# Semi-universal dividing head with chuck

## Who needs it and why
Toolrooms and repair shops mill gears, splines, flats and hole circles on ordinary milling and drilling machines. They need a hand-worked dividing head that grips the work, turns it through exact steps and tilts it.

## What it must do
- Give every whole number of divisions from 2 to 50, using the printed 40 : 1 index tables that shops already own.
- Index quickly, without counting turns, for 2, 3, 4, 6, 8, 12 and 24 divisions.
- Tilt the work axis from 5° below level to upright. Tilt and rotation can be read to 1°.
- Grip and centre round work from 4 to 140 mm outside, and rings by bores from 50 to 130 mm.
- Pass an 18 mm bar right through when level.
- Hold still against a 1,000 N cutting force at the jaw ends, and 35 Nm about the spindle.
- Withstand 50 Nm on the chuck key.
- Need no more than 25 N on any finger-operated control.

## What it must fit
- Machine table: 16 mm T-slots, M14 bolts, work axis parallel to the slots.
- Existing tailstock: centre height 128 ± 0.1 mm.
- Existing accessories: threaded nose 1½ in × 8 with a 1½ in register, and a Morse taper 3 socket.

## Limits
- Footprint on the table: 240 × 130 mm at most. Hand controls may overhang it but must clear the table.
- Mass with chuck: 45 kg at most.
- Coolant and chips all day; oiling once a shift.

## Making
- 600 a year.
- The maker is a machine-tool accessory shop with its own foundry. It can't grind gear teeth or spirals, and its gear hobber feeds only along the blank.

## Design

Positions are taken from the tilt axis, with the nose forward.

**1. Loads that size the head.** The jaw ends stand 194 mm ahead of the tilt axis, so a 1,000 N cut tries to tilt the head with 1,000 × 0.194 = 194 Nm. About the spindle it must hold 35 Nm. The program's loads, 40 Nm there and 60 Nm on the chuck key, leave a margin. The spindle is only turned by hand, so stiffness and wear matter more than speed.

**2. Tilting within 130 mm of width.** The usual layout hangs the body between two cheeks. The body needs 114 mm for the front bearing's holder, the gear room and their walls. Two cheeks of only 10 mm would make 134, which is over the limit. I make the body a drum that lies in a cradle of its own width. A dovetail rib round the drum, 92 mm in radius with 20° flanks, runs in a groove in the base. Two brass wedges, drawn by M12 bolts, press on one flank, push the other against the base and pull the drum onto its seat.

At 40 Nm a bolt pulls 40 / (0.2 × 0.012) = 16.7 kN. Two bolts on two flanks, with friction of 0.1 at 87 mm, hold about 580 Nm, three times the load. The scale runs from −10° to +90° in single degrees.

With plain washers, slackened bolts would let the head swing down under its own weight, about 10 Nm when level. Five disc springs under each bolt head, facing alternately, are pressed flat when it is tight, and keep pulling the wedge when it is slackened. A quarter turn leaves 950 N in each bolt, which holds 2 × 2 × 0.1 × 950 × 0.087 = 33 Nm. A full turn still leaves 22 Nm. Raising the head after a quarter turn takes (33 + 10) / 0.194 = 220 N at the jaw ends.

**3. Forty to one on this hobber.** A single-start worm on a 40-tooth wheel matches the printed tables. At module 1.5 the wheel's pitch diameter is 60 and the worm's 30, so they stand 45 mm apart. The lead angle is atan(1.5/30) = 2.9°, so the worm locks itself.

A throated bronze wheel would spread the load, but it needs radial infeed. I hob a plain helical wheel straight through. It touches the worm on a small patch that would dent bronze, so both are 42CrMo4, nitrided, which distorts little and needs no tooth grinding.

The worm lies below the spindle. The crank sweeps at most 69.7 mm from the worm's axis, which is 83 mm above the table.

**4. Eighteen hole circles.** The printed tables use 18 hole circles for 2 to 50 divisions. At 4.5 mm spacing from a radius of 34, one plate would reach 110 mm and hit the table. Three plates of six circles are 124 mm across. Sector arms mark the usual steps, so their holes are counted only once. The plunger's spring has a rate of 0.95 N/mm and is compressed 8.5 to 22.5 mm, so the knob pulls with 8 to 21 N.

**5. Quick indexing past a self-locking worm.** A plate with 24 holes on a 62 mm radius sits on the spindle flange, and a lever drives a racked pin into it. A quarter turn on a 12-tooth, module 1 pinion moves the pin 9.4 mm. At 35 Nm the pin carries 35 / 0.062 = 565 N, or about 17 MPa on its 6 mm land.

The spindle can't turn while the worm is in mesh. The worm therefore runs in an eccentric hub. Swinging the hub 60° lowers the worm 4 mm; the teeth overlap by 3, so 1 mm is clear. A set screw brings the hub back to the same backlash.

**6. A slow spindle on unlike bearings.** A 45 × 75 tapered roller bearing takes the front load, about 2.8 kN. The rear sees about 1.8 kN. A plain journal, 32 mm across and 23 long, carries that at 1,800 / (32 × 23) = 2.4 MPa, so a second roller bearing earns nothing at hand speed. A needle thrust bearing and a slit collar set the preload. The 20 mm bore passes the bar. In the nose's thread relief the cut bends the spindle to about 43 MPa.

**7. Locking without pushing the spindle aside.** A hand on the lock lever gives 100 N × 40 mm = 4 Nm, and an M8 screw turns that into 2.5 kN. Pressed straight on the 38 mm drum, its tip would hold 0.12 × 2,500 × 0.019 = 6 Nm and push the spindle off centre. A slit ring closed by the same screw acts as a pair of levers and should hold 28 to 35 Nm, for friction of 0.12 to 0.15. Its foot is screwed to the body, so the locked spindle has no play.

**8. A chuck that clears the foot.** A 200 mm chuck would strike the base's front foot at −10°. A 152.4 mm scroll chuck passes about 12 mm above it. That leaves room for an M14 bolt head and washer (11.3 mm), but not for a stud and nut.

The jaws' curved teeth fit the scroll one way round only, so the jaws can't be reversed. A second set is supplied. The stepped jaws grip 3 to 56 mm outside and bores from 43 to 146; the outside jaws grip 55 to 160.

The nose thread alone would let a cut against it unscrew the chuck. An M6 cone-point screw in the backplate's hub therefore sits in a matching seat in the spindle. At 35 Nm it carries 35 / 0.018 = 1.9 kN, or about 410 MPa on the side of its cone. The seat is spotted through the hub with the backplate screwed home, so the lock has no play.

**9. Chips, coolant and oil.** The body encloses the gears and drains under the worm into the base's groove. A 0.25 mm labyrinth guards the greased front bearing, and a cover closes the scroll's chamber. Five ball oilers serve the points that need oil each shift.

**Making at 600 a year**
- Base and body: sand-cast iron, then machined. A core forms the body's gear room, and the castings need draft and machining stock.
- Chuck body, backplate, bearing holder, worm hub: cast iron, turned and milled.
- Spindle, worm, wheel, scroll: 42CrMo4, turned, cut and nitrided. Only round seats and flat faces are ground.
- Jaws and chuck pinions: case-hardened 16MnCr5. Teeth stay as cut, so they have running clearance.
- Hole plates: C45, turned and drilled with stock drills.
- Sector arms, crank, lock ring, cover: laser-cut blanks.

**Bought:** bearings, nuts, wheel key, oilers, shim, disc springs, washers and screws.

**Assembly**
1. Fit the table keys. Swing the body into the base, then add wedges, washers, disc springs and tilt bolts. The springs face alternately, the first with its rim on the washer; stacked all one way, they would go free in less than half a turn.
2. Fit the end plug. Centre the lock ring on a mandrel and screw it down.
3. Screw the bare backplate onto the nitrided spindle, spot the lock screw's seat through its hub with a long carbide drill, and keep the two as a pair. Press the bearing's cup into the holder and its cone onto the spindle. Add holder, key, wheel and nut, and insert the spindle.
4. Fit thrust bearing and collar; set the preload.
5. Fit lock screw, direct pin and levers.
6. Fit worm and hub; set backlash and end play. Add hole plate, arms, clip and crank.
7. Fit the direct plate and its pointer.
8. Build the chuck, screw it on, lock it with the nose screw, and oil.

**Check against the brief**
- Divisions 2 to 50: met, by the 40 : 1 worm and all 18 circles. Quick divisions: met, by 24 holes.
- Tilt: met, −10° to +90°. Both scales read 1°: not met yet. The ticks are there, but numbers must be added at each 10°.
- Grip: met, 3 to 160 mm outside (4 to 140 asked) and 43 to 146 in bores (50 to 130).
- 18 mm bar when level: met, bore 20.
- 1,000 N at the jaws: to be tested on the whole head. The tilt clamp holds 580 against 194 Nm by calculation.
- 35 Nm about the spindle: to be tested in both directions. The nose screw keeps the backplate from unscrewing. The direct pin is lightly loaded. The lock alone may fall short, so pin or worm stays engaged. To be sure of 35 Nm, its lever must be longer, with the hand 40 × 35 / 28 = 50 mm out. The worm's contact pressure is estimated at up to 2,100 MPa when it holds 40 Nm; whether the nitrided case bears that must be worked out before release.
- 50 Nm on the key: to be tested. It puts 50 / 0.0102 = 4.9 kN on the pinion's teeth.
- Finger force, 25 N at most: met, 21 N at the knob and about 30 × 5.5 / 40 = 4 N at the pin lever, from its pad.
- T-slots, nose and taper: met, by 15.98 mm keys, 20 mm slots for the M14 bolts, a 1½ in × 8 nose with a 38.09 mm register, and a Morse 3 socket. Centre height 128 ± 0.1 and an axis parallel to the slots: to be tested on finished heads. Base, body and table keys first need tolerances for both.
- Footprint: met, 210 × 114 mm of 240 × 130. Controls clear the table: met, by 9 mm with the worm lowered.
- Mass: met, 37.5 of 45 kg.
- Coolant and chips all day, oiling once a shift: to be tested.

**Weak spots**
- The worm pair suits hand indexing, not feeding under a cut.
- Tilt is held by friction alone and has no end stops. Two turns of the bolts free the disc springs, and the chuck can then swing down on a hand. Even after a quarter turn, only 33 − 10 = 23 Nm of drag is left to carry the work. A steel blank 140 mm across and 100 long weighs 12 kg and, 0.23 m ahead of the tilt axis, pulls with 27 Nm. The instructions therefore ask for a quarter turn, for heavy work to be propped before it, and for a propped chuck before the bolts come out. The hazard stays open: the head needs end stops, a catch that keeps the bolts from being slackened too far by mistake, and springs that hold the heaviest work, which the buyer must name.
- Each clamping presses the disc springs flat, which shortens their life. A broken one lessens the drag. Their life has yet to be calculated.
- Drained oil and coolant collect in the base's groove, which has no drain of its own; a hole must be added.
- Only 3.8 mm of iron separates the rear wedge's seat from the table-bolt pocket. The wedge pushes sideways with 16.7 × tan 20° = 6 kN, so the wall's stress needs a sum.
- The shop's other chucks and plates have no lock screw for this nose, so a cut against the thread can loosen them. Each must get its own screw, and a seat spotted to suit.
- At −10°, outside jaws wound fully out pass only about 1.5 mm above the table.
- The chuck pinions are sized for 60 Nm, so a pipe on the key will overload them.

design.py (build123d, millimetres) builds the pieces and their assembly, and ends with product, the parts list, where each made piece names the folder of its shop programs. Its other words: bodies: what moves as one, the first standing still; joins: how the copies of a body hold; joints: a tree, each at 0 in the pose drawn; after: joints that move first; holds_by: the pair that keeps a setting, or hand, or load; loose: taken away before the rest moves; stops: copies that meet at the end of a range; couples: gears, screws, belts and cables; followers: pushed along until they touch; springs: their two ends; order: each copy with the way it comes from, and how far; show: about six seconds of the product at work; stands: false if it is held, hung or bolted down; mounted: what a wall, door or bench holds; comes_out: pulls right out; beside: lies by the product; carries: the load of its use; yearly: how many are made in a year; spec: the ratings, loads, sizes and flows of such a product; turn: leaves its place by turning; tolerances: datums, sizes and fits that matter, by piece. Part 1 of 2:

FILE: design.py
"""Semi-universal dividing head, 40 : 1, with a 6-inch three-jaw scroll chuck."""
from math import acos, atan, atan2, cos, degrees, hypot, pi, radians, sin, sqrt, tan

from build123d import *

# Places are measured from the tilt axis: x along the spindle, nose at -x; levers at -y, crank at +y.


def polar(r, angle):
    return r * cos(radians(angle)), r * sin(radians(angle))


def ring_of(count, circle, z, start=0):
    return [(*polar(circle / 2, start + 360 * k / count), z) for k in range(count)]


# Base
CENTRE_H, WIDTH = 128, 114
SIDE, SOLE = WIDTH / 2, -CENTRE_H
TOE, CRADLE_FRONT, HEEL = -91, -40, 119
FOOT_TOP, BASE_TOP = SOLE + 23, SOLE + 120
SLOT_W, SLOT_ENDS = 20, (TOE + 17, HEEL - 17)
NOTCH_R = 27  # lets long bars pass out of the spindle
POCKET_W, POCKET_H, POCKET_L, POCKET_R = 56, 40, 34, 9  # room for the rear table bolt
TENON_L, TENON_W, TENON_H, TENON_SUNK, TENON_XS = 22, 16, 10, 6.5, (-45, 70)  # table keys for T-slot 16
TENON_FIT, TENON_HOLE, TENON_SINK = TENON_W - 0.02, 6.6, 11
CLAMP_R, CLAMP_ANGLES = 103, (-95, -25)
CLAMPS = [polar(CLAMP_R, angle) for angle in CLAMP_ANGLES]
CLAMP_HOLE, WEDGE_D, WEDGE_Y, WEDGE_L, WEDGE_SEAT = 13, 36, 25, 31, 35
TILT_WASHER_T, DISC_T, DISCS = 1, 0.9, 5  # disc springs, drawn flat, keep some drag when the tilt bolts are slackened
TILT_HEAD = SIDE + TILT_WASHER_T + DISCS * DISC_T

# Swivel body
FACE, SHOULDER_R, RIM_R = -36, 82.5, 92
DOVETAIL_Y, DOVETAIL_ANGLE = 42, 20
DOVETAIL_FILLET = 2  # root of the dovetail
FLANK_START, WEDGE_WALL = SHOULDER_R + DOVETAIL_FILLET * (1 + sin(radians(DOVETAIL_ANGLE))), RIM_R + 3
CAVITY_D, CAVITY_FRONT, CAVITY_REAR = 92, -22, 52
THRUST_X, THRUST_RECESS = 70, 51
OILER_X, OILER_D, OILER_FIT, OIL_WAY, CENTRE_D, CENTRE_DEPTH = 62, 6, 5.98, 4, 5, 6
DRIP_D, DRIP_Y, DRIP_Z = 10, 15, 42  # a cast spout drips oil onto the worm wheel
SCALE_ZERO, TILT = -10, (-10, 90)  # tilt scale on the crank side
SCALE_R, SCALE_DEPTH, SCALE_SCREWS = 81, 0.25, (96, 106)
SCALE_HOLES = [(x, SIDE, z) for x, z in (polar(r, SCALE_ZERO) for r in SCALE_SCREWS)]
POINTER_LEAN, POINTER_T, POINTER_KNEE, POINTER_BEND, POINTER_TIP = 13, 1, 12, 14, 16

# Spindle
BORE, MT3_D, MT3_TAPER = 20, 23.825, 0.0502  # Morse taper 3
NOSE_D, NOSE_PITCH, NOSE_NECK = 38.1, 25.4 / 8, 33.5  # nose 1 1/2 in x 8 with its 1 1/2 in register
NOSE_END, NOSE_RELIEF, NOSE_SHOULDER = -92, -72, -58
FLANGE_D, FLANGE_X = 75, -51
BEARING_ID, BEARING_OD, BEARING_X, BEARING_REAR = 45, 75, -42, -22  # 32009
CONE_SEAT, CUP_SEAT = BEARING_ID + 0.01, BEARING_OD - 0.02
ABUTMENT_D, ABUTMENT_END = 52, BEARING_REAR + 4  # the wheel's hub bears on the cone and clears its cage
HOLDER_D, HOLDER_FIT, HOLDER_LIP, HOLDER_PCD, HOLDER_FRONT, HOLDER_REAR = 110, 85, 67, 97, -44, -18
HOLDER_HOLES = [(FACE, y, -down) for down, y, _ in ring_of(3, HOLDER_PCD, 0)]
MAZE_D, MAZE_GAP, MAZE_X = 83, 0.25, FLANGE_X + 1  # labyrinth between flange, holder and direct plate
SEAT_D, WHEEL_REAR, NUT_THREAD, NUT_D, NUT_L = 40, 11, 40, 58, 11
DRUM_X, DRUM_D, JOURNAL_D = 24, 38, 32
REGISTER_FIT, DRUM_FIT, JOURNAL_FIT = NOSE_D - 0.01, DRUM_D - 0.03, JOURNAL_D - 0.02
KEY_W, KEY_H, KEY_L, KEY_X, KEY_DEPTH, KEY_HUB = 12, 8, 22, -7, 5, 3.3  # DIN 6885
TAIL_D, TAIL_END, FINE = 30, 87, 1.5
CREST_UNDER = 0.08  # off the crests of nose (2A) and nut thread (6g): backplate and wheel slide over them
COLLAR_X, COLLAR_L, COLLAR_PCD, COLLAR_SLIT, SLIT_W, SLIT_ROOT = THRUST_X + 4, 12, 40, 7, 1, 6
COLLAR_D = THRUST_RECESS - 2 * MAZE_GAP  # a gap seal over the thrust bearing

# Direct indexing
DIAL_D, DIAL_BORE, DIAL_FRONT, DIAL_REAR = 142, 54, -57, -46
DIAL_HOLES, DIAL_HOLE_D, PIN_Z = 24, 6, 62
DIAL_SCREWS, DIAL_PCD = 6, 65
TICK_R, TICK_DEPTH = 0.5, 0.08
PIN_D, PIN_END, LEVER_TURN = 10, 6, 90
RACK_M, RACK_TEETH, RACK_SHIFT, RACK_PLAY = 1, 12, 0.3, 0.1
PIN_STROKE = radians(LEVER_TURN) * RACK_M * RACK_TEETH / 2
PIN_FIT, PIN_LAND = PIN_D - 0.015, DIAL_HOLE_D - 0.01  # a tapered lead finds the hole, and the parallel land bears in it
PIN_TIP, PIN_LEAD, PIN_SHOULDER = DIAL_REAR + 1, 2.5, DIAL_REAR + PIN_STROKE
PIN_NOSE = [(PIN_LAND - 1, PIN_TIP), (PIN_LAND, PIN_TIP + PIN_LEAD), (PIN_LAND, PIN_SHOULDER)]
RACK_LINE, RACK_FACE = PIN_D / 2 - RACK_M, (-6, 4.5)
LEVER_X, LEVER_Z = -9, PIN_Z + RACK_LINE + RACK_M * (RACK_TEETH / 2 + RACK_SHIFT)
RACK_GAPS = [LEVER_X + k * pi * RACK_M for k in range(-2, 5)]
LEVER_BORE, LEVER_DEPTH = 15, SIDE + 8
PAD_Y, PAD_THREAD, PAD_GROOVE, PAD_GROOVE_W, PAD_D, PAD_L = -20, 9, 11, 5, 4.8, 7.5
DETENT_ANGLE, DETENT_DEPTH, PAD_TIP = 120, 0.8, 1.2  # the pad's cone drops into dimples
PAD_SEAT, DETENT_SLOPE = PAD_GROOVE / 2 - DETENT_DEPTH, 2 * tan(radians(DETENT_ANGLE / 2))
DETENT_D = PAD_TIP + DETENT_DEPTH * DETENT_SLOPE
PAD_SPRING = dict(wire=0.7, outer=4.6, active_coils=6, free_length=12.3, fitted_length=8.8)
BOSS_D, BOSS_WAIST, BOSS_END = 23, SIDE + 8, SIDE + 22
HANDLE_AT, HANDLE_LEAN, HANDLE_FIT, HANDLE_PRESS, HANDLE_D, HANDLE_L = SIDE + 11, 15, 8, 8.03, 12, 50
LEVER_DROP, LOCK_DROP = 8, 2

# Spindle lock
LOCK_X, LOCK_Z = 40, 32
LOCK_BORE, LOCK_THREAD, LOCK_THREAD_END, LOCK_SHOULDER = 15, 8, 4, 12
RING_D, RING_T, LUG_W, LUG_TOP, RING_SLIT = 50, 14, 26, 40, 2
LUG_SEAT, SHIM_T = LUG_W / 2 - 1, 0.5  # the shim is chosen so that the lever locks level
RING_SEAT, RING_BOSS, RING_HOLE, RING_FOOT = LOCK_X + RING_T / 2, 74, 9, 18  # its foot is screwed to the body
RING_SCREWS = [polar(28, angle) for angle in (-115, -65)]

# Worm drive
WORM_M, WHEEL_TEETH, WHEEL_W, WORM_PD, WORM_L, WORM_ROOT_W, WHEEL_PLAY = 1.5, 40, 16, 30, 30, 1, 0.08
WORM_Z, LEAD = -(WORM_M * WHEEL_TEETH + WORM_PD) / 2, pi * WORM_M
WORM_OD, WORM_ROOT = WORM_PD + 2 * WORM_M, WORM_PD - 2.5 * WORM_M
WHEEL_OD, WHEEL_HUB, LEAD_ANGLE = WORM_M * (WHEEL_TEETH + 2), 55, atan(WORM_M / WORM_PD)  # the hob clears the hub
WHEEL_SHIFT, WORM_CASE = WHEEL_TEETH / 2 * (1 - 1 / cos(LEAD_ANGLE)), 0.5  # the shift keeps the centre distance
SHAFT_D, FLATS, FLATS_FIT, SHAFT_END, END_PLAY = 18, 12, 11.96, 127, 0.04
THROW, SWING, TAKE_UP = 4, 30, 6  # the eccentric swings this far each way, and further in to take up wear
HUB_X, HUB_Z = THROW * cos(radians(SWING)), WORM_Z - THROW * sin(radians(SWING))
HUB_D, HUB_FIT, HUB_IN, HUB_FLANGE, HUB_SLOT_R, NECK_D, HUB_OILER = 70, 42, 22, SIDE + 10, 28, 48, SIDE + 19
HUB_BOLT, MESH_SCREW, MESH_SCREW_L = 6, 5, 12  # a set screw meets the hub's bolt and keeps the backlash as set
MESH_SEAT = (Pos(THROW, 0, (SIDE + HUB_FLANGE) / 2) * Rot(0, 0, -SWING)
             * Pos(HUB_SLOT_R, -HUB_BOLT / 2 - MESH_SCREW_L) * Rot(90, 0, 0))
PLUG_D, PLUG_L, PLUG_HEAD, PLUG_THREAD, PLUG_HEX, PLUG_SOCKET = 22, 33, 14, 18, 10, 8
PLUG_FLOOR, PLUG_SCREW_Y = PLUG_SOCKET + 2, -50
PLUG_SCREW_L, PLUG_MOUTH_D, PLUG_MOUTH_L = 20, 7.5, 13  # a ball-end key reaches its set screw past the direct plate

# Hole plate, sector and crank
PLATE_D, PLATE_Y, PLATE_T, PLATE_BORE, PLATE_PCD = 124, 89, 6, 28, 39
PLATE_A, PLATE_B, PLATE_C = (15, 16, 17, 18, 19, 20), (21, 23, 27, 29, 31, 33), (37, 39, 41, 43, 47, 49)
CIRCLES = [34 + 4.5 * k for k in range(6)]
INDEX_D, INDEX_DEPTH = 3, 3
SECTOR_Y, LOWER_T, UPPER_T, SECTOR_SCREW_R, SECTOR_SPAN, SECTOR_OPEN = PLATE_Y + PLATE_T, 4, 2, 25, (15, 165), 60
CLIP_Y, CLIP_D, CLIP_T, CLIP_GROOVE, CLIP_THROAT, CLIP_SPACE = SECTOR_Y + LOWER_T + UPPER_T, 34, 0.5, 24, 23.6, 1.8
CLIP_BOW, CLIP_FREE_BOW = 70, 45  # radius as fitted and as rolled: flattened by 0.85, it presses with about 35 N
CLIP_CREST, CLIP_AXIS = -1.5, CLIP_SPACE - CLIP_T - CLIP_BOW  # both legs bear in the groove; back and tips press the arms
CLIP_HALF, CLIP_FLAT, TAB_R, TAB_BEND, TAB_W, TAB_L = 13, 1, 2, 100, 10, 3.5  # it is pulled off by the tab
CLIP_ANGLE = degrees(CLIP_HALF / (CLIP_BOW + CLIP_T / 2))
CRANK_Y, CRANK_T, CRANK_W, CRANK_R, CRANK_ANGLE = CLIP_Y + 7, 8, 24, CIRCLES[-1], -72
HUB_END, FLATS_END = CRANK_Y - 1.5, CRANK_Y + CRANK_T - 1.5
REACH, OVERREACH, WORM_PHASE = CRANK_R - CIRCLES[0], 1.2, LEAD * (90 + CRANK_ANGLE) / 360
SLEEVE_D, SLEEVE_L, SLEEVE_THREAD, PLUNGER_D, PLUNGER_STROKE = 20, 44, 14, 10, 14
STEM_D, STEM_HOLE, STEM_RELIEF, STEM_END = 6, 6.2, SLEEVE_L + 2, SLEEVE_L + 9
PLUNGER_NOSE, PLUNGER_CONE = CLIP_Y + 0.8 - CRANK_Y, -2
PLUNGER_SPRING = dict(wire=0.9, outer=9.5, active_coils=11, free_length=38.5, fitted_length=30)
SLEEVE_FLOOR = SLEEVE_L - 4
SPRING_SEAT = SLEEVE_FLOOR - PLUNGER_SPRING["fitted_length"]

# Chuck; z runs from its back face towards the jaws
CHUCK_D, CHUCK_L, CHUCK_BORE, CHUCK_X, BACKPLATE_T = 6 * 25.4, 74, 40, -88, 16
RECESS_D, RECESS_L, MOUNT_PCD, MOUNT_START = 122, 5, 136, 30  # the screws stand in the middle of the wall
BACKPLATE_HUB, REGISTER_L, MOUNT_HOLE, RECESS_FIT = 55, 10, 8.5, RECESS_D - 0.01
NOSE_SCREW_L, NOSE_SCREW_TIP, NOSE_SCREW_X = 10, 1.5, NOSE_SHOULDER - 5  # its cone locks the backplate to the spindle
CHAMBER_D, PILOT_D, COVER_T, COVER_PCD = 121, 62, 5, 51
JAW_ANGLES, PINION_ANGLES = (0, 120, 240), (180, 60, 300)  # counted from straight down towards the lever side
JAW_W, RIB_GAP, RIB_FRONT, RIB_BACK, SLOT_FLOOR = 20, 12, 67, 57, 45
CHUCK_OILER = (*polar(34, PINION_ANGLES[0]), CHUCK_L)
JAW_PLAY, JAW_WEB, UNDERCUT_W = 0.04, RIB_GAP - 0.6, JAW_W + 0.6
JAW_TIP, JAW_END, JAW_LAND, JAW_STEP, JAW_RISERS = 8, 74, 4.5, 10.5, (53, 28)
JAW_OPEN, OUTSIDE_RISERS = 20, (54, 80)  # the second set's radii when wound out: it grips 55 to 160
SERRATION_W, SERRATION_DEPTH, SERRATIONS, STEP_CHAMFER = 1.2, 0.8, (2.5, 6), 1.2
RELIEF_W, RELIEF_DEPTH = 4, 1
SCROLL_D, SCROLL_FACE, SCROLL_BACK, SCROLL_HUB = 120, 51, 40, 70
PILOT_FIT, PILOT_END, PILOT_LEAD, CHAMBER_FLOOR = PILOT_D - 0.02, RECESS_L + COVER_T, 0.7, SCROLL_FACE + 0.05
SPIRAL_R, SPIRAL_PITCH, SPIRAL_W, SPIRAL_H, SPIRAL_ARCS = 33.5, 8, 3.8, 3, 24  # arcs of 45 degrees
JAW_SOLE, JAW_TOOTH, TOOTH_H, TOOTH_CONVEX, TOOTH_CONCAVE = SCROLL_FACE + 0.2, 4, 2.9, 30, 62
PINION_Z, PINION_D, PINION_END, SQUARE, SOCKET_L = 29, 32, 74.5, 14, 10
BEVEL_M, PINION_TEETH, SCROLL_TEETH, BEVEL_PLAY, BEVEL_TOE, BEVEL_HEEL = 2, 12, 60, 0.4, 42, 59.5
TOE_SIZE = 2 * BEVEL_TOE / SCROLL_D - 0.02  # of the teeth just inside their toe, against the heel
PINION_SEAT, SPIGOT_D, SPIGOT_END, RETAINER_R, RETAINER_W = 20, 10, 23, 68.5, 4.1
RETAINER_ROOT, RETAINER_L, RETAINER_DOG = 25, 12, 3
RETAINER_SUNK = PINION_Z - RETAINER_ROOT / 2 - RETAINER_L - 1  # the screw stays clear of the pinion, its dog in the groove
RETAINERS = [(*polar(RETAINER_R, angle), 0) for angle in PINION_ANGLES]
SCROLL_HUB_Z = PINION_Z + SPIGOT_D / 2 + 0.1  # the scroll's hub runs on the pinions' spigots
WRENCH_D, WRENCH_L, WRENCH_NECK, SQUARE_L, SQUARE_FIT = 25, 110, 44, 19, SQUARE - 0.1
BAR_AT, BAR_D, BAR_PRESS, BAR_L = 96.5, 12, 12.04, 196

COARSE = {4: 0.7, 5: 0.8, 6: 1, 8: 1.25, 10: 1.5, 12: 1.75}
TAP_DEPTH, SINK_D = {4: 9, 5: 11, 6: 12, 8: 16}, 9.4
EDGE, FINE_EDGE = 0.5, 0.3  # chamfers on the edges that a hand meets
FRONT, REAR, NEAR, FAR, DOWN, UP = (-1, 0, 0), (1, 0, 0), (0, -1, 0), (0, 1, 0), (0, 0, -1), (0, 0, 1)
FROM_X = (Align.MIN, Align.CENTER)
STANDING = (Align.CENTER, Align.CENTER, Align.MIN)
POINTER_SEAT = Plane(Rot(0, -POINTER_LEAN, 0) * Pos(0, 0, RIM_R) * Rot(0, 0, 180))
HANDLE_SEAT = Pos(0, 0, HANDLE_AT) * Rot(0, 90 - HANDLE_LEAN, 0)


# Features that several pieces share

def facing(way, *points):
    return Locations(*[Plane(point, z_dir=way) for point in points])


def turned(*corners, mode=Mode.ADD):
    """Revolves a half section about z. A corner is (diameter, z), or (diameter, z, chamfer)."""
    with BuildSketch(Plane.XZ) as section:
        Polygon(*[(d / 2, z) for d, z, *_ in corners], align=None)
        for d, z, size in (corner for corner in corners if len(corner) == 3):
            chamfer(section.vertices().sort_by_distance((d / 2, z))[0], size)
    return revolve(section.sketch, Axis.Z, mode=mode)


def tapped(size):
    """A blind coarse thread, drilled three pitches deeper."""
    Hole(size / 2, TAP_DEPTH[size])
    Hole((size - COARSE[size]) / 2, TAP_DEPTH[size] + 3 * COARSE[size])


def chamfered_hole(d, depth=None, edge=EDGE):
    CounterSinkHole(d / 2, d / 2 + edge, depth, 90)


def oiler_seat(depth):
    CounterBoreHole(OIL_WAY / 2, OILER_FIT / 2, OILER_D + 1, depth)


def hexagon(across, z, height, mode=Mode.SUBTRACT):
    with BuildSketch(Plane.XY.offset(z)) as outline:
        RegularPolygon(across / 2, 6, major_radius=False)
    extrude(outline.sketch, height, mode=mode)


def tick_length(degree):
    return 5 if degree % 10 == 0 else 4 if degree % 5 == 0 else 2.5


def flank_y(r):
    """Half the width of the dovetail at a radius."""
    return DOVETAIL_Y - (RIM_R - r) * tan(radians(DOVETAIL_ANGLE))


def tooth_gap(module, teeth, backlash, shift=0, dedendum=1.25):
    """The gap between two 20-degree involute teeth, on the x axis."""
    pitch, pressure = module * teeth / 2, radians(20)
    base, root, tip = pitch * cos(pressure), pitch + (shift - dedendum) * module, pitch + (shift + 1.4) * module
    start = max(base, root)

    def flank(r):
        roll = acos(min(1, base / r))
        half = (pi / 2 - 2 * shift * tan(pressure)) / teeth + backlash / 2 / pitch
        return polar(r, degrees(half + tan(roll) - roll - tan(pressure) + pressure))

    with BuildSketch() as gap:
        with BuildLine():
            Spline([flank(start + (tip - start) * k / 5) for k in range(6)])
            if root < base:
                Line(flank(root), flank(base))
            mirror(about=Plane.XZ)
            for x, y in (flank(root), flank(tip)):
                Line((x, y), (x, -y))
        make_face()
    return gap.face()


def bevel_section(teeth, mate, size):
    """The back cone's plane, and a stub bevel gear's gap in it; both shrink towards the apex at the origin."""
    cone = atan2(teeth, mate)
    centre = size * BEVEL_M * hypot(teeth, mate) / 2 / cos(cone)
    back = Plane((0, 0, centre), (cos(cone), 0, -sin(cone)), (sin(cone), 0, cos(cone)))
    play = BEVEL_PLAY if teeth > mate else 0  # the backlash comes off the scroll's stouter teeth
    return back, tooth_gap(size * BEVEL_M, teeth / cos(cone), size * play, dedendum=1)


def bevel_tips(teeth, mate):
    """Radius over height of the cone that the tips lie on."""
    return tan(atan2(teeth, mate) + atan(1.6 / hypot(teeth, mate)))


def bevel_teeth(teeth, mate, apex, start):
    sections = [bevel_section(teeth, mate, size) for size in (TOE_SIZE - 0.04, 1.02)]
    gap = loft([back * outline for back, outline in sections], mode=Mode.PRIVATE)
    with Locations((0, 0, apex)), PolarLocations(0, teeth, start):
        add(gap, mode=Mode.SUBTRACT)


def lever_boss(drop):
    turned((0, SIDE + 0.5), (BOSS_D, SIDE + 0.5, 0.5), (BOSS_D, BOSS_WAIST),
           (BOSS_D - 2 * (BOSS_END - BOSS_WAIST) * tan(radians(HANDLE_LEAN)), BOSS_END, 1), (0, BOSS_END))
    with Locations(Rot(0, 0, -drop) * HANDLE_SEAT * Pos(0, 0, -1)):
        Cylinder(HANDLE_FIT / 2, BOSS_D, align=STANDING, mode=Mode.SUBTRACT)


# Base and body

def make_base():
    with BuildPart() as base:
        with BuildSketch(Plane.XZ):
            Polygon((TOE, SOLE), (HEEL, SOLE), (HEEL, BASE_TOP), (CRADLE_FRONT, BASE_TOP),
                    (CRADLE_FRONT, FOOT_TOP), (TOE, FOOT_TOP), align=None)
        outside = extrude(amount=SIDE, both=True).shell()
        with BuildSketch(Plane.YZ.offset(HEEL)):
            Circle(NOTCH_R)
        extrude(amount=-HEEL, mode=Mode.SUBTRACT)
        with BuildSketch(Plane.YZ.offset(HEEL)), Locations((0, FOOT_TOP + POCKET_H / 2)):
            RectangleRounded(POCKET_W, POCKET_H, POCKET_R)
        extrude(amount=-POCKET_L, mode=Mode.SUBTRACT)
        with BuildSketch(Plane.XY.offset(SOLE)):  # open slots for the table bolts
            for edge, end in zip((TOE, HEEL), SLOT_ENDS):
                SlotCenterPoint((edge, 0), (end, 0), SLOT_W)
        extrude(amount=FOOT_TOP - SOLE, mode=Mode.SUBTRACT)
        with Locations((0, 0, SOLE)):
            Box(2 * HEEL, TENON_W, TENON_H, mode=Mode.SUBTRACT)
        chamfer(base.edges().filter_by(lambda edge: outside.distance_to(edge @ 0.5) < 0.01 and not edge.is_interior), EDGE)
        with BuildSketch():
            Polygon(*cradle_section(), (0, SIDE), (0, -SIDE), align=None)
        revolve(axis=Axis.Y, mode=Mode.SUBTRACT)
        front = base.faces().sort_by_distance((CRADLE_FRONT, 0, FOOT_TOP + 1))[0]
        chamfer(front.edges().filter_by(Axis.Y).sort_by(Axis.Z)[1:], EDGE, 0.7 * EDGE, reference=front)  # the cradle's lip
        with facing(DOWN, *[(x, 0, SOLE + TENON_H / 2) for x in TENON_XS]):
            tapped(6)
        with facing(FAR, *[(x, SIDE, z) for x, z in CLAMPS]):
            chamfered_hole(WEDGE_D, WEDGE_SEAT)
            Hole(CLAMP_HOLE / 2)
        with facing(FAR, *SCALE_HOLES):
            tapped(4)
    return base.part


def cradle_section():
    """(radius, y) across the cradle: the near flank bears, the far one leaves play for the wedges."""
    seat, floor = SHOULDER_R + 0.02, RIM_R + 1.5
    lip = seat + 2.5
    flank = [(seat, DOVETAIL_Y + 1), (lip, flank_y(lip)), (floor, flank_y(floor))]
    return [(seat + 1, -SIDE), (seat, 1 - SIDE), *[(r, -y - 0.03) for r, y in flank],
            *[(r, y + 0.2) for r, y in flank[::-1]], (seat, SIDE - 1), (seat + 1, SIDE)]


def table_key_outline(stock=0):
    with BuildSketch() as outline:
        Rectangle(TENON_L, TENON_FIT + 2 * stock)
        chamfer(outline.vertices(), 1 + stock)
    return outline.face()


def make_table_key():
    with BuildPart() as key:
        extrude(table_key_outline(), TENON_H, UP)
        with Locations((0, 0, TENON_H)):
            CounterBoreHole(TENON_HOLE / 2, TENON_SINK / 2, TENON_SUNK)
    return key.part


def cavity(stock=0):
    """The cored room for wheel, lock ring and worm. Stock lies on the lock ring's boss."""
    with BuildPart() as room:
        with BuildSketch(Plane.YZ.offset(CAVITY_FRONT)):
            Circle(CAVITY_D / 2)
        extrude(amount=CAVITY_REAR - CAVITY_FRONT)
        with BuildSketch(Plane.YZ.offset(CAVITY_REAR)):
            Circle(RING_BOSS / 2)
        extrude(amount=RING_SEAT - stock - CAVITY_REAR, mode=Mode.SUBTRACT)
        front, _, rear = room.edges().filter_by(GeomType.CIRCLE).group_by(Axis.X)
        fillet(front + rear, 3)
        with BuildPart() as worm_room:
            with Locations((3, 0, WORM_Z)):
                Box(48, 52, 54)
            fillet(worm_room.edges(), 6)
        with facing(FAR, (0, DRIP_Y, DRIP_Z)):
            Cylinder(DRIP_D / 2, CAVITY_D / 2, align=STANDING, mode=Mode.SUBTRACT)
    return room.part


def make_body():
    with BuildPart() as body:
        with BuildSketch() as section:
            root = (SHOULDER_R, flank_y(SHOULDER_R))
            Polygon((0, 0), (RIM_R, 0), (RIM_R, DOVETAIL_Y), root, (SHOULDER_R, SIDE - 1),
                    (SHOULDER_R - 1, SIDE), (0, SIDE), align=None)
            fillet(section.vertices().sort_by_distance(root)[0], DOVETAIL_FILLET)
            chamfer(section.vertices().sort_by_distance((RIM_R, DOVETAIL_Y))[0], EDGE)
            mirror(about=Plane.XZ)
        revolve(axis=Axis.Y)
        split(bisect_by=Plane.YZ.offset(FACE))
        chamfer(body.faces().sort_by(Axis.X)[0].edges(), EDGE)
        add(cavity(), mode=Mode.SUBTRACT)
        with facing(FRONT, (FACE, 0, 0)):  # spindle seats
            CounterBoreHole(JOURNAL_D / 2, HOLDER_FIT / 2, 20)
        with facing(REAR, (RIM_R, 0, 0)):
            Hole(THRUST_RECESS / 2, RIM_R - THRUST_X)
        chamfer(body.edges(Select.LAST).filter_by(GeomType.BSPLINE), EDGE)
        with facing(FRONT, *HOLDER_HOLES):
            tapped(5)
        with facing(FRONT, *[(RING_SEAT, y, z) for y, z in RING_SCREWS]):
            tapped(8)
        with facing(FRONT, (FACE, 0, PIN_Z)):
            chamfered_hole(PIN_D, PIN_END - FACE)
        with facing(FRONT, (FACE, PAD_Y, LEVER_Z)):  # friction pad of the pin lever
            CounterBoreHole(2.5, 3, PAD_THREAD, LEVER_X - FACE)
        with facing(FRONT, (FACE, PLUG_SCREW_Y, WORM_Z)):
            chamfered_hole(PLUG_MOUTH_D, PLUG_MOUTH_L)
            Hole(3, -FACE)
        with facing(DOWN, (0, 0, -RIM_R)):  # drains spent oil and coolant
            Hole(OIL_WAY / 2, RIM_R + WORM_Z)
        with facing(NEAR, (LEVER_X, -SIDE, LEVER_Z)):
            Hole(LEVER_BORE / 2, LEVER_DEPTH)
        with facing(NEAR, (LOCK_X, -SIDE, LOCK_Z)):
            Hole(LOCK_BORE / 2, SIDE - LUG_SEAT)
        with facing(NEAR, (0, -SIDE, WORM_Z)):
            chamfered_hole(PLUG_D + 1, PLUG_HEAD + 2)
            Hole(PLUG_THREAD / 2, SIDE)
        with facing(NEAR, (OILER_X, -SIDE, 0)):  # oil way to the rear journal
            oiler_seat(SIDE)
        with facing(FAR, (0, SIDE, DRIP_Z)):  # oil way to the worm wheel
            oiler_seat(SIDE - DRIP_Y)
        with facing(NEAR, (0, -SIDE, 0)):  # centre hole on the tilt axis
            CounterSinkHole(CENTRE_D / 2, CENTRE_D / 2 + 1, CENTRE_DEPTH, 90)
        with facing(FAR, (HUB_X, SIDE, HUB_Z)):
            Hole(HUB_FIT / 2, SIDE - HUB_IN + 2)
        with facing(FAR, (HUB_X + HUB_SLOT_R, SIDE, HUB_Z)):
            tapped(HUB_BOLT)
        with Locations(POINTER_SEAT):
            tapped(4)
        with BuildSketch(Plane.YZ.offset(SCALE_R), mode=Mode.PRIVATE) as vee:  # tilt scale
            Polygon((SIDE - SCALE_DEPTH, 0), (SIDE, -SCALE_DEPTH), (SIDE, SCALE_DEPTH), align=None)
        add([extrude(vee.sketch, -tick_length(tilt), mode=Mode.PRIVATE).rotate(Axis.Y, -SCALE_ZERO - tilt)
             for tilt in range(TILT[0], TILT[1] + 1)], mode=Mode.SUBTRACT)
    return body.part


def make_wedge():
    with BuildPart() as wedge:
        turned((12, 0), (WEDGE_D - 0.1, 0, 0.5), (WEDGE_D - 0.1, WEDGE_L, 1), (12, WEDGE_L))
        with BuildSketch(Plane((-CLAMP_R, 0, -WEDGE_Y), REAR, NEAR)) as notch:  # lies on the dovetail's flank
            corner = (WEDGE_WALL, flank_y(WEDGE_WALL))
            Polygon((SHOULDER_R, 0), (WEDGE_WALL, 0), corner, (SHOULDER_R, flank_y(SHOULDER_R)), align=None)
            fillet(notch.vertices().sort_by_distance(corner)[0], DOVETAIL_FILLET)
        revolve(axis=Axis((-CLAMP_R, 0, 0), UP), mode=Mode.SUBTRACT)
    return wedge.part


def dial_pointer_blank():
    with BuildSketch() as blank:
        Polygon((-12, -4), (POINTER_KNEE + 1, -4), (POINTER_KNEE + POINTER_TIP, -0.5),
                (POINTER_KNEE + POINTER_TIP, 0.5), (POINTER_KNEE + 1, 4), (-12, 4), align=None)
        Rectangle(8, 26)
        Circle(2.25, mode=Mode.SUBTRACT)
    return blank.face()


def make_dial_pointer():
    knee = Plane.YZ.offset(POINTER_KNEE)
    bend = Axis((POINTER_KNEE, 0, -POINTER_T), FAR)
    with BuildPart() as pointer:
        flat = extrude(dial_pointer_blank(), POINTER_T)
        split(bisect_by=knee, keep=Keep.BOTTOM)
        revolve(pointer.faces().sort_by(Axis.X)[-1], bend, POINTER_BEND)
        add(flat.split(knee).rotate(bend, POINTER_BEND))
    return pointer.part


def make_tilt_pointer():
    tip = SHOULDER_R + 0.5
    with BuildPart() as pointer:
        with BuildSketch():
            Polygon((tip, -0.4), (tip + 8, -5), (tip + 28, -5), (tip + 28, 5), (tip + 8, 5), (tip, 0.4), align=None)
            with Locations(*[(r, 0) for r in SCALE_SCREWS]):
                Circle(2.25, mode=Mode.SUBTRACT)
        extrude(amount=POINTER_T)
    return pointer.part


# Spindle

def make_spindle():
    seat, pilot = SEAT_D - 0.01, DIAL_BORE - 0.02
    with BuildPart() as spindle:
        turned((MT3_D, NOSE_END), (NOSE_D, NOSE_END, 2), (NOSE_D, NOSE_RELIEF), (NOSE_NECK, NOSE_RELIEF),
               (NOSE_NECK, NOSE_RELIEF + 6), (REGISTER_FIT, NOSE_RELIEF + 6), (REGISTER_FIT, NOSE_SHOULDER),
               (pilot, NOSE_SHOULDER, 0.5), (pilot, FLANGE_X), (FLANGE_D, FLANGE_X, 0.5),
               (FLANGE_D, BEARING_X - 1), (56, BEARING_X - 1), (56, BEARING_X),
               (CONE_SEAT, BEARING_X), (CONE_SEAT, BEARING_REAR - 0.5, 1),
               (seat, BEARING_REAR - 0.5), (seat, WHEEL_REAR - 3),
               (NUT_THREAD - 2.5, WHEEL_REAR - 3), (NUT_THREAD - 2.5, WHEEL_REAR),
               (NUT_THREAD, WHEEL_REAR), (NUT_THREAD, DRUM_X - 1), (DRUM_FIT, DRUM_X),
               (DRUM_FIT, RING_SEAT - 1, 1), (JOURNAL_FIT, RING_SEAT - 1),
               (JOURNAL_FIT, THRUST_X - 0.5, 0.5), (TAIL_D, THRUST_X - 0.5), (TAIL_D, TAIL_END, 1), (BORE, TAIL_END),
               (BORE, NOSE_END + (MT3_D - BORE) / MT3_TAPER))
        with BuildSketch(Plane.YZ.offset(SEAT_D / 2)), Locations((0, KEY_X)):
            SlotOverall(KEY_L, KEY_W, rotation=90)
        extrude(amount=-KEY_DEPTH, mode=Mode.SUBTRACT)
        with Locations(*ring_of(DIAL_SCREWS, DIAL_PCD, FLANGE_X)):
            Hole(2)
        with facing(NEAR, (0, NOSE_SCREW_L + NOSE_SCREW_TIP / 2 - BACKPLATE_HUB / 2, NOSE_SCREW_X)):  # seat of the nose screw
            Cone(0, 3, 3, align=STANDING, mode=Mode.SUBTRACT)
    return spindle.part


def make_bearing_holder():
    mouth, lip, fit = FLANGE_D + 2 * MAZE_GAP, MAZE_D - 2 * MAZE_GAP, HOLDER_FIT - 0.03
    with BuildPart() as holder:  # bearing and labyrinth are packed with grease for life
        turned((mouth, MAZE_X), (lip, MAZE_X, 0.5), (lip, HOLDER_FRONT),
               (HOLDER_D, HOLDER_FRONT, 0.5), (HOLDER_D, FACE), (fit, FACE),
               (fit, HOLDER_REAR, 1), (HOLDER_LIP, HOLDER_REAR), (HOLDER_LIP, BEARING_REAR), (CUP_SEAT, BEARING_REAR),
               (CUP_SEAT, BEARING_X + 4), (mouth, BEARING_X + 3))
        with facing(DOWN, *ring_of(3, HOLDER_PCD, HOLDER_FRONT)):
            CounterBoreHole(2.75, 4.75, 5)
    return holder.part


def wheel_blank():
    half = WHEEL_W / 2
    with BuildPart() as blank:
        turned((SEAT_D, BEARING_REAR, 1), (ABUTMENT_D, BEARING_REAR, 0.5), (ABUTMENT_D, ABUTMENT_END),
               (WHEEL_HUB, ABUTMENT_END, 0.5), (WHEEL_HUB, -half), (WHEEL_OD, -half, 0.5),
               (WHEEL_OD, half, 0.5), (WHEEL_HUB, half), (WHEEL_HUB, WHEEL_REAR, 0.5), (SEAT_D, WHEEL_REAR))
    return blank.part


def make_worm_wheel():
    section = tooth_gap(WORM_M / cos(LEAD_ANGLE), WHEEL_TEETH, WHEEL_PLAY, WHEEL_SHIFT)
    twist = degrees(2 * tan(LEAD_ANGLE) / WORM_M / WHEEL_TEETH)  # for each mm of the face
    # Worm and wheel bear on a small patch that would dent bronze, so both are nitrided steel, and run oiled
    with BuildPart() as wheel:  # hobbed straight through at the worm's lead angle, with no throat
        add(wheel_blank())
        gap = loft([Pos(0, 0, z) * Rot(0, 0, twist * z) * section for z in (-WHEEL_REAR, 0, WHEEL_REAR)], mode=Mode.PRIVATE)
        with PolarLocations(0, WHEEL_TEETH, 180 / WHEEL_TEETH):
            add(gap, mode=Mode.SUBTRACT)
        with BuildSketch():
            Rectangle(SEAT_D / 2 + KEY_HUB, KEY_W, align=FROM_X)
        extrude(amount=-BEARING_REAR, both=True, mode=Mode.SUBTRACT)
    return wheel.part


def make_preload_collar():
    with BuildPart() as collar:
        turned((TAIL_D, 0), (COLLAR_D, 0, 0.5), (COLLAR_D, COLLAR_L, 0.5), (TAIL_D, COLLAR_L))
        with BuildSketch(Plane.XY.offset(COLLAR_SLIT)), Locations((SLIT_ROOT, 0)):  # a screw pinches this slit
            Rectangle(20, 50, align=FROM_X)
        extrude(amount=SLIT_W, mode=Mode.SUBTRACT)
        with Locations((COLLAR_PCD / 2, 0, COLLAR_L)):
            Hole(2.25, COLLAR_L - COLLAR_SLIT)
            Hole(2)
        with Locations(*ring_of(2, COLLAR_PCD, COLLAR_L, 90)):  # for a pin spanner
            Hole(2, 5)
    return collar.part


def make_direct_plate():
    with BuildPart() as plate:
        turned((DIAL_BORE, DIAL_FRONT), (DIAL_D, DIAL_FRONT, 0.5), (DIAL_D, DIAL_REAR, EDGE), (MAZE_D, DIAL_REAR, 0.5),
               (MAZE_D, FLANGE_X), (DIAL_BORE, FLANGE_X, 0.5))
        for way, z in ((UP, DIAL_REAR), (DOWN, DIAL_FRONT)):
            with facing(way, *ring_of(DIAL_HOLES, 2 * PIN_Z, z)):
                chamfered_hole(DIAL_HOLE_D, edge=FINE_EDGE)
        with Locations(*ring_of(DIAL_SCREWS, DIAL_PCD, FLANGE_X)):
            Hole(2.25)
        for length in {tick_length(degree) for degree in range(10)}:  # a tick at each degree
            with BuildSketch(Plane.XY.offset(DIAL_REAR)):
                with Locations(*[polar(DIAL_D / 2 + TICK_R - TICK_DEPTH, degree)
                                 for degree in range(360) if tick_length(degree) == length]):
                    Circle(TICK_R)
            extrude(amount=-length, mode=Mode.SUBTRACT)
    return plate.part


def make_direct_pin():
    with BuildPart() as pin:
        turned((0, PIN_TIP), *PIN_NOSE, (PIN_FIT, PIN_SHOULDER, 0.5), (PIN_FIT, PIN_END, 0.5), (0, PIN_END))
        root, top = RACK_LINE - 1.25 * RACK_M, PIN_D / 2
        low, high = (pi * RACK_M / 4 + (r - RACK_LINE) * tan(radians(20)) for r in (root, top))
        with BuildSketch(Plane.XZ), Locations(*[(0, x) for x in RACK_GAPS]):  # rack
            Polygon((root, -low), (top, -high), (top, high), (root, low), align=None)
        extrude(amount=PIN_D, both=True, mode=Mode.SUBTRACT)
    return pin.part


def make_pinion_shaft():
    tips, journal, neck = RACK_M * (RACK_TEETH + 2 + 2 * RACK_SHIFT), LEVER_BORE - 0.05, 10
    (start, end), groove = RACK_FACE, -PAD_Y
    inner, outer = groove - PAD_GROOVE_W / 2, groove + PAD_GROOVE_W / 2
    with BuildPart() as shaft:
        turned((0, start), (tips, start, 0.5), (tips, end), (neck, end), (neck, groove - 5), (journal, groove - 5),
               (journal, inner), (PAD_GROOVE, inner), (PAD_GROOVE, outer), (journal, outer), (journal, SIDE + 1), (0, SIDE + 1))
        gap = tooth_gap(RACK_M, RACK_TEETH, RACK_PLAY, RACK_SHIFT)
        with BuildSketch(Plane.XY.offset(start)), PolarLocations(0, RACK_TEETH, 180 / RACK_TEETH):
            add(gap)
        extrude(amount=end - start, dir=UP, mode=Mode.SUBTRACT)
        for turn in (0, LEVER_TURN):  # detents for pin out and pin in
            with Locations(Rot(0, 0, turn) * Pos(DETENT_D / DETENT_SLOPE - PAD_GROOVE / 2, 0, groove) * Rot(0, -90, 0)):
                Cone(0, DETENT_D / 2, DETENT_D / DETENT_SLOPE, align=STANDING, mode=Mode.SUBTRACT)
        lever_boss(LEVER_DROP)
    return shaft.part


def make_friction_pad():
    with BuildPart() as pad:
        turned((0, 0), (PAD_TIP, 0), (PAD_D, (PAD_D - PAD_TIP) / DETENT_SLOPE), (PAD_D, PAD_L, 0.3), (0, PAD_L))
    return pad.part


def coil(wire, outer, fitted_length, **_):
    with BuildPart() as spring:
        turned((outer - 2 * wire, 0), (outer, 0), (outer, fitted_length), (outer - 2 * wire, fitted_length))
    return spring.part


def make_pad_spring():
    return coil(**PAD_SPRING)


def make_lever_handle():
    with BuildPart() as handle:
        turned((0, 0), (HANDLE_PRESS, 0, 0.5), (HANDLE_PRESS, 10.5), (9.5, 11.5), (HANDLE_D, HANDLE_L, 1), (0, HANDLE_L))
    return handle.part


def lock_ring_outline():
    x, y = RING_SCREWS[1]
    with BuildSketch() as outline:
        Circle(RING_D / 2)
        RectangleRounded(LUG_W, LUG_TOP, 3, align=(Align.CENTER, Align.MIN))
        RectangleRounded(2 * x + RING_FOOT, RING_FOOT / 2 - y, RING_FOOT / 2, align=(Align.CENTER, Align.MAX))
        fillet(outline.vertices().filter_by(lambda v: abs(hypot(v.X, v.Y) - RING_D / 2) < 0.01 and abs(v.Y) > 1), 4)
    return outline.face()


def make_lock_ring():
    with BuildPart() as ring:
        extrude(lock_ring_outline(), RING_T / 2, both=True)
        Hole(DRUM_D / 2)
        with Locations(*RING_SCREWS):
            Hole(RING_HOLE / 2)
        with facing(FRONT, (-RING_D / 2, LOCK_Z, 0)):  # spot-faced and clear in the near lug, M8 in the far one
            CounterBoreHole(LOCK_THREAD / 2 + 0.2, LOCK_BORE / 2, RING_D / 2 - LUG_SEAT, RING_D / 2)
            Hole(LOCK_THREAD / 2)
        with Locations((0, LUG_TOP / 2)):
            Box(RING_SLIT, LUG_TOP, RING_T, mode=Mode.SUBTRACT)
    return ring.part


def make_lock_screw():
    shoulder, stem = LUG_SEAT + SHIM_T, LOCK_BORE - 0.6
    with BuildPart() as screw:
        turned((0, -LUG_W / 2), (LOCK_THREAD, -LUG_W / 2, 0.5), (LOCK_THREAD, shoulder), (LOCK_SHOULDER, shoulder),
               (stem, shoulder + 3), (stem, SIDE + 1), (0, SIDE + 1))
        lever_boss(LOCK_DROP)
    return screw.part


# Worm and crank

def worm_blank():
    end, collar = PLUG_L - SIDE + END_PLAY / 2, HUB_IN - END_PLAY / 2
    half, journal = WORM_L / 2, SHAFT_D - 0.04
    with BuildPart() as blank:
        turned((0, end), (16, end, 1), (16, -half), (WORM_OD, -half, 3.4), (WORM_OD, half), (25, half),
               (25, collar), (journal, collar), (journal, FLATS_END, 0.5), (10, FLATS_END),
               (10, SHAFT_END, 1), (0, SHAFT_END))
    return blank.part


def make_worm_shaft():
    with BuildPart() as worm:
        add(worm_blank())
        root, top = WORM_ROOT / 2, WORM_OD / 2 + 0.2
        wide = WORM_ROOT_W / 2 + (top - root) * tan(radians(20))
        with BuildSketch(Plane.XZ, mode=Mode.PRIVATE) as groove:
            Polygon((root, -WORM_ROOT_W / 2), (top, -wide), (top, wide), (root, WORM_ROOT_W / 2), align=None)
        with BuildLine(mode=Mode.PRIVATE) as path:
            Helix(LEAD, LEAD, WORM_PD / 2)
        turn = sweep(groove.sketch, path.line, is_frenet=True, mode=Mode.PRIVATE)
        for k in range(-4, 4):
            add(Pos(0, 0, WORM_PHASE + k * LEAD) * turn, mode=Mode.SUBTRACT)
        with Locations((0, 0, CRANK_Y)), PolarLocations(FLATS_FIT / 2 + 2, 2, 90):
            Box(4, SHAFT_D, CRANK_T, align=STANDING, mode=Mode.SUBTRACT)
    return worm.part


def hub_slot():
    with BuildSketch() as slot:
        with BuildLine(mode=Mode.PRIVATE) as path:
            CenterArc((THROW, 0), HUB_SLOT_R, -SWING - TAKE_UP, 2 * SWING + TAKE_UP - 0.6)
        SlotArc(path.edge(), 6.6)
    return slot.face()


def hub_notch():
    """A step in the flange, square to the mesh screw."""
    with BuildSketch(Plane(MESH_SEAT * Rot(90, 0, 0))) as notch, Locations((3, 10)):
        RectangleRounded(20, 20, 3.5)
    return notch.sketch.face()


def make_worm_hub():
    spigot = PLATE_BORE - 0.04
    with BuildPart() as hub:
        turned((0, SIDE), (NECK_D, SIDE), (NECK_D, PLATE_Y, 0.5), (spigot, PLATE_Y), (spigot, CLIP_Y - 0.2),
               (CLIP_GROOVE, CLIP_Y - 0.2), (CLIP_GROOVE, CLIP_Y + CLIP_SPACE), (spigot, CLIP_Y + CLIP_SPACE),
               (spigot, HUB_END, 0.5), (0, HUB_END))
        with BuildPart(mode=Mode.PRIVATE) as eccentric:
            turned((0, HUB_IN), (HUB_FIT - 0.04, HUB_IN, 1), (HUB_FIT - 0.04, SIDE), (HUB_D, SIDE, 0.5),
                   (HUB_D, HUB_FLANGE), (0, HUB_FLANGE))
        add(Pos(THROW, 0) * eccentric.part)
        Hole(SHAFT_D / 2, HUB_END)
        extrude(Pos(0, 0, SIDE) * hub_slot(), HUB_FLANGE - SIDE, UP, mode=Mode.SUBTRACT)
        extrude(hub_notch(), HUB_FLANGE - SIDE, both=True, mode=Mode.SUBTRACT)
        with Locations(MESH_SEAT):
            Hole(MESH_SCREW / 2, MESH_SCREW_L)
        with Locations(*ring_of(3, PLATE_PCD, PLATE_Y)):
            tapped(4)
        with facing(NEAR, (0, -NECK_D / 2, HUB_OILER)):
            oiler_seat(NECK_D / 2)
    return hub.part


def make_end_plug():
    with BuildPart() as plug:
        turned((0, 0), (PLUG_D, 0, 1.5), (PLUG_D, PLUG_HEAD), (15.5, PLUG_HEAD), (15.5, PLUG_HEAD + 3),
               (PLUG_THREAD, PLUG_HEAD + 3), (PLUG_THREAD, PLUG_L, 1), (0, PLUG_L))
        with facing(DOWN, (0, 0, 0)):
            CounterSinkHole(PLUG_HEX / 2, PLUG_HEX / 2 + 1.5, PLUG_FLOOR, 90)
        hexagon(PLUG_HEX, 0, PLUG_SOCKET)
        with facing(DOWN, (0, 0, PLUG_FLOOR)):  # oil way to the worm's thrust face
            oiler_seat(PLUG_L)
    return plug.part


def hole_plate(counts):
    with BuildPart() as plate:
        turned((PLATE_BORE, 0, 0.5), (PLATE_D, 0, 0.5), (PLATE_D, PLATE_T, 0.5), (PLATE_BORE, PLATE_T))
        for holes, r in zip(counts, CIRCLES):
            with Locations(*ring_of(holes, 2 * r, PLATE_T, CRANK_ANGLE - SWING)):
                chamfered_hole(INDEX_D, edge=FINE_EDGE)
        with Locations(*ring_of(3, PLATE_PCD, PLATE_T)):
            CounterSinkHole(2.25, SINK_D / 2, counter_sink_angle=90)
    return plate.part


def make_hole_plate():
    return hole_plate(PLATE_A)


def make_hole_plate_b():
    return hole_plate(PLATE_B)


def make_hole_plate_c():
    return hole_plate(PLATE_C)


def sector_blank(side):
    """A ring with one blade, whose edge just clears a hole on the x axis."""
    with BuildSketch() as blank:
        Circle(30)
        with Locations((0, side * (INDEX_D / 2 + 4.3))):
            RectangleRounded(PLATE_D / 2 - 1, 8, 2, align=FROM_X)
        Circle(PLATE_BORE / 2 + 0.1, mode=Mode.SUBTRACT)
    return blank.face()


def make_lower_sector_arm():
    with BuildPart() as arm:
        extrude(sector_blank(-1), LOWER_T)
        with Locations((-SECTOR_SCREW_R, 0)):
            Hole(2)
    return arm.part


def make_upper_sector_arm():
    least, most = SECTOR_SPAN
    with BuildPart() as arm:
        extrude(sector_blank(1), UPPER_T)
        with BuildSketch():
            with BuildLine(mode=Mode.PRIVATE) as path:
                CenterArc((0, 0), SECTOR_SCREW_R, 180.5 - most, most - least - 1)
            SlotArc(path.edge(), 4.4)
        extrude(amount=UPPER_T, dir=UP, mode=Mode.SUBTRACT)
    return arm.part


def clip_blank():
    back = CLIP_CREST - CLIP_HALF - CLIP_FLAT
    end = back - radians(TAB_BEND) * (TAB_R + CLIP_T / 2) - TAB_L
    with BuildSketch() as blank:
        Circle(CLIP_D / 2)
        split(bisect_by=Plane.YZ.offset(back + CLIP_FLAT / 2))
        Rectangle(-end, TAB_W, align=(Align.MAX, Align.CENTER))
        Circle(CLIP_GROOVE / 2 + 0.15, mode=Mode.SUBTRACT)
        Rectangle(CLIP_D, CLIP_THROAT, align=FROM_X, mode=Mode.SUBTRACT)  # the throat snaps over the groove
    return blank.face()


def make_sector_clip():
    with BuildPart() as clip:
        with BuildSketch(Plane.XZ):
            with BuildLine():
                bow = CenterArc((CLIP_CREST, CLIP_AXIS), CLIP_BOW, 88 - CLIP_ANGLE, 2 * CLIP_ANGLE + 2)
                back = Line(bow @ 1, bow @ 1 + (bow % 1) * CLIP_FLAT)
                knee = JernArc(back @ 1, back % 1, TAB_R + CLIP_T, -TAB_BEND)
                Line(knee @ 1, knee @ 1 + (knee % 1) * TAB_L)
                offset(amount=CLIP_T, side=Side.RIGHT)
            make_face()
        extrude(amount=CLIP_D, both=True)
        extrude(clip_blank(), CLIP_D, both=True, mode=Mode.INTERSECT)
    return clip.part


def make_crank():
    with BuildPart() as crank:
        with BuildSketch():
            SlotCenterPoint((CRANK_R / 2 - 3, 0), (CRANK_R, 0), CRANK_W)
            with Locations((REACH / 2, 0)):  # slides on the shaft's flats, a little past the first and last circle
                RectangleRounded(REACH + SHAFT_D + 4, FLATS, 3.5, mode=Mode.SUBTRACT)
            with Locations((CRANK_R, 0)):
                Circle(SLEEVE_THREAD / 2, mode=Mode.SUBTRACT)
        extrude(amount=CRANK_T)
    return crank.part


def make_handle_sleeve():
    with BuildPart() as sleeve:
        turned((PLUNGER_D, 0), (SLEEVE_THREAD, 0, 0.7), (SLEEVE_THREAD, CRANK_T - 2), (12.5, CRANK_T - 2),
               (12.5, CRANK_T), (SLEEVE_D, CRANK_T, 0.5), (SLEEVE_D, SLEEVE_L, 0.5), (STEM_HOLE, SLEEVE_L),
               (STEM_HOLE, SLEEVE_FLOOR), (PLUNGER_D, SLEEVE_FLOOR))
    return sleeve.part


def make_plunger():
    tip, stop = SECTOR_Y - INDEX_DEPTH - CRANK_Y, SLEEVE_FLOOR - PLUNGER_STROKE
    pin, guide = INDEX_D - 0.05, PLUNGER_D - 0.05
    with BuildPart() as plunger:  # the knob is screwed tight against the end of the stem
        turned((0, tip), (pin, tip, 0.4), (pin, PLUNGER_NOSE), (guide, PLUNGER_CONE), (guide, SPRING_SEAT),
               (7.3, SPRING_SEAT), (7.3, stop), (STEM_D, stop), (STEM_D, SLEEVE_L), (3.9, SLEEVE_L),
               (3.9, STEM_RELIEF), (5, STEM_RELIEF), (5, STEM_END, 0.6), (0, STEM_END))
    return plunger.part


def make_plunger_spring():
    return coil(**PLUNGER_SPRING)


def make_knob():
    with BuildPart() as knob:
        turned((0, 0), (16, 0, 0.5), (16, 8), (24, 12), (24, 20, 1.5), (0, 20))
        with facing(DOWN, (0, 0, 0)):
            tapped(5)
    return knob.part


# Chuck

def make_backplate():
    shoulder = CHUCK_X - NOSE_SHOULDER
    with BuildPart() as plate:
        turned((NOSE_D, shoulder, 1), (BACKPLATE_HUB, shoulder, 0.5), (BACKPLATE_HUB, -BACKPLATE_T), (CHUCK_D, -BACKPLATE_T, 0.7),
               (CHUCK_D, 0, 0.7), (RECESS_FIT, 0), (RECESS_FIT, RECESS_L - 0.5, 0.7), (NOSE_D, RECESS_L - 0.5))
        with PolarLocations(MOUNT_PCD / 2, 3, MOUNT_START):
            Hole(MOUNT_HOLE / 2)
        with facing(FAR, (0, BACKPLATE_HUB / 2 + 1, CHUCK_X - NOSE_SCREW_X)):  # M6 for the nose screw
            Hole(3, BACKPLATE_HUB / 2 + 1)
    return plate.part

def make_chuck_body():
    with BuildPart() as body:
        turned((RECESS_D, 0, 0.5), (CHUCK_D, 0, 0.7), (CHUCK_D, CHUCK_L, 2), (CHUCK_BORE, CHUCK_L),
               (CHUCK_BORE, PILOT_END), (PILOT_FIT, PILOT_END, PILOT_LEAD), (PILOT_FIT, CHAMBER_FLOOR),
               (CHAMBER_D, CHAMBER_FLOOR), (CHAMBER_D, RECESS_L), (RECESS_D, RECESS_L))
        for angle in JAW_ANGLES:
            across = Plane.YZ.rotated((0, 0, angle))
            with BuildSketch(across):  # jaw guide
                for width, low, high in ((UNDERCUT_W, SLOT_FLOOR, RIB_BACK), (RIB_GAP, RIB_BACK, RIB_FRONT),
                                         (JAW_W, RIB_FRONT, CHUCK_L)):
                    with Locations((0, (low + high) / 2)):
                        Rectangle(width, high - low)
            extrude(amount=CHUCK_D, mode=Mode.SUBTRACT)
        for x, y in (polar(CHUCK_D / 2, angle) for angle in PINION_ANGLES):
            with facing((x, y, 0), (x, y, PINION_Z)):
                CounterBoreHole(SPIGOT_D / 2, PINION_D / 2, PINION_SEAT, CHUCK_D / 2)
        for kind, size in ((GeomType.LINE, EDGE), (GeomType.CIRCLE, FINE_EDGE)):  # the guides' mouths
            rim = body.faces().sort_by(SortBy.AREA)[-1].edges()
            chamfer(rim.filter_by(kind).filter_by_position(Axis.Z, SLOT_FLOOR - 1, CHUCK_L - 3), size)
        chamfer(rim.filter_by(GeomType.BSPLINE), EDGE)  # the pinion seats
        chamfer(body.edges().group_by(Axis.Z)[-1].sort_by(SortBy.LENGTH)[:-3], EDGE)  # guides and bore in the face
        with facing(DOWN, *RETAINERS):
            Hole(3, PINION_Z)
        with facing(DOWN, *ring_of(3, MOUNT_PCD, 0, MOUNT_START)):
            tapped(8)
        with facing(DOWN, *ring_of(3, COVER_PCD, PILOT_END)):
            tapped(4)
        with Locations(CHUCK_OILER):  # oil way to the scroll and its pilot
            oiler_seat(CHUCK_L - CHAMBER_FLOOR + 1)
    return body.part


def spiral_point(arc, angle, offset=0):
    """A point on one of the spiral's arcs, whose centres step round a small octagon."""
    centre = polar(SPIRAL_PITCH / 16 / sin(pi / 8), 45 * arc + 112.5)
    return Vector(centre) + Vector(polar(SPIRAL_R + SPIRAL_PITCH * (arc + 0.5) / 8 + offset, 45 * arc + angle))


def spiral_land():
    half, last = SPIRAL_W / 2, SPIRAL_ARCS - 1
    with BuildSketch() as land:
        with BuildLine():
            for arc in range(SPIRAL_ARCS):
                for side in (-half, half):
                    ThreePointArc([spiral_point(arc, angle, side) for angle in (0, 22.5, 45)])
            SagittaArc(spiral_point(0, 0, half), spiral_point(0, 0, -half), half)
            SagittaArc(spiral_point(last, 45, -half), spiral_point(last, 45, half), half)
        make_face()
    return land.face()
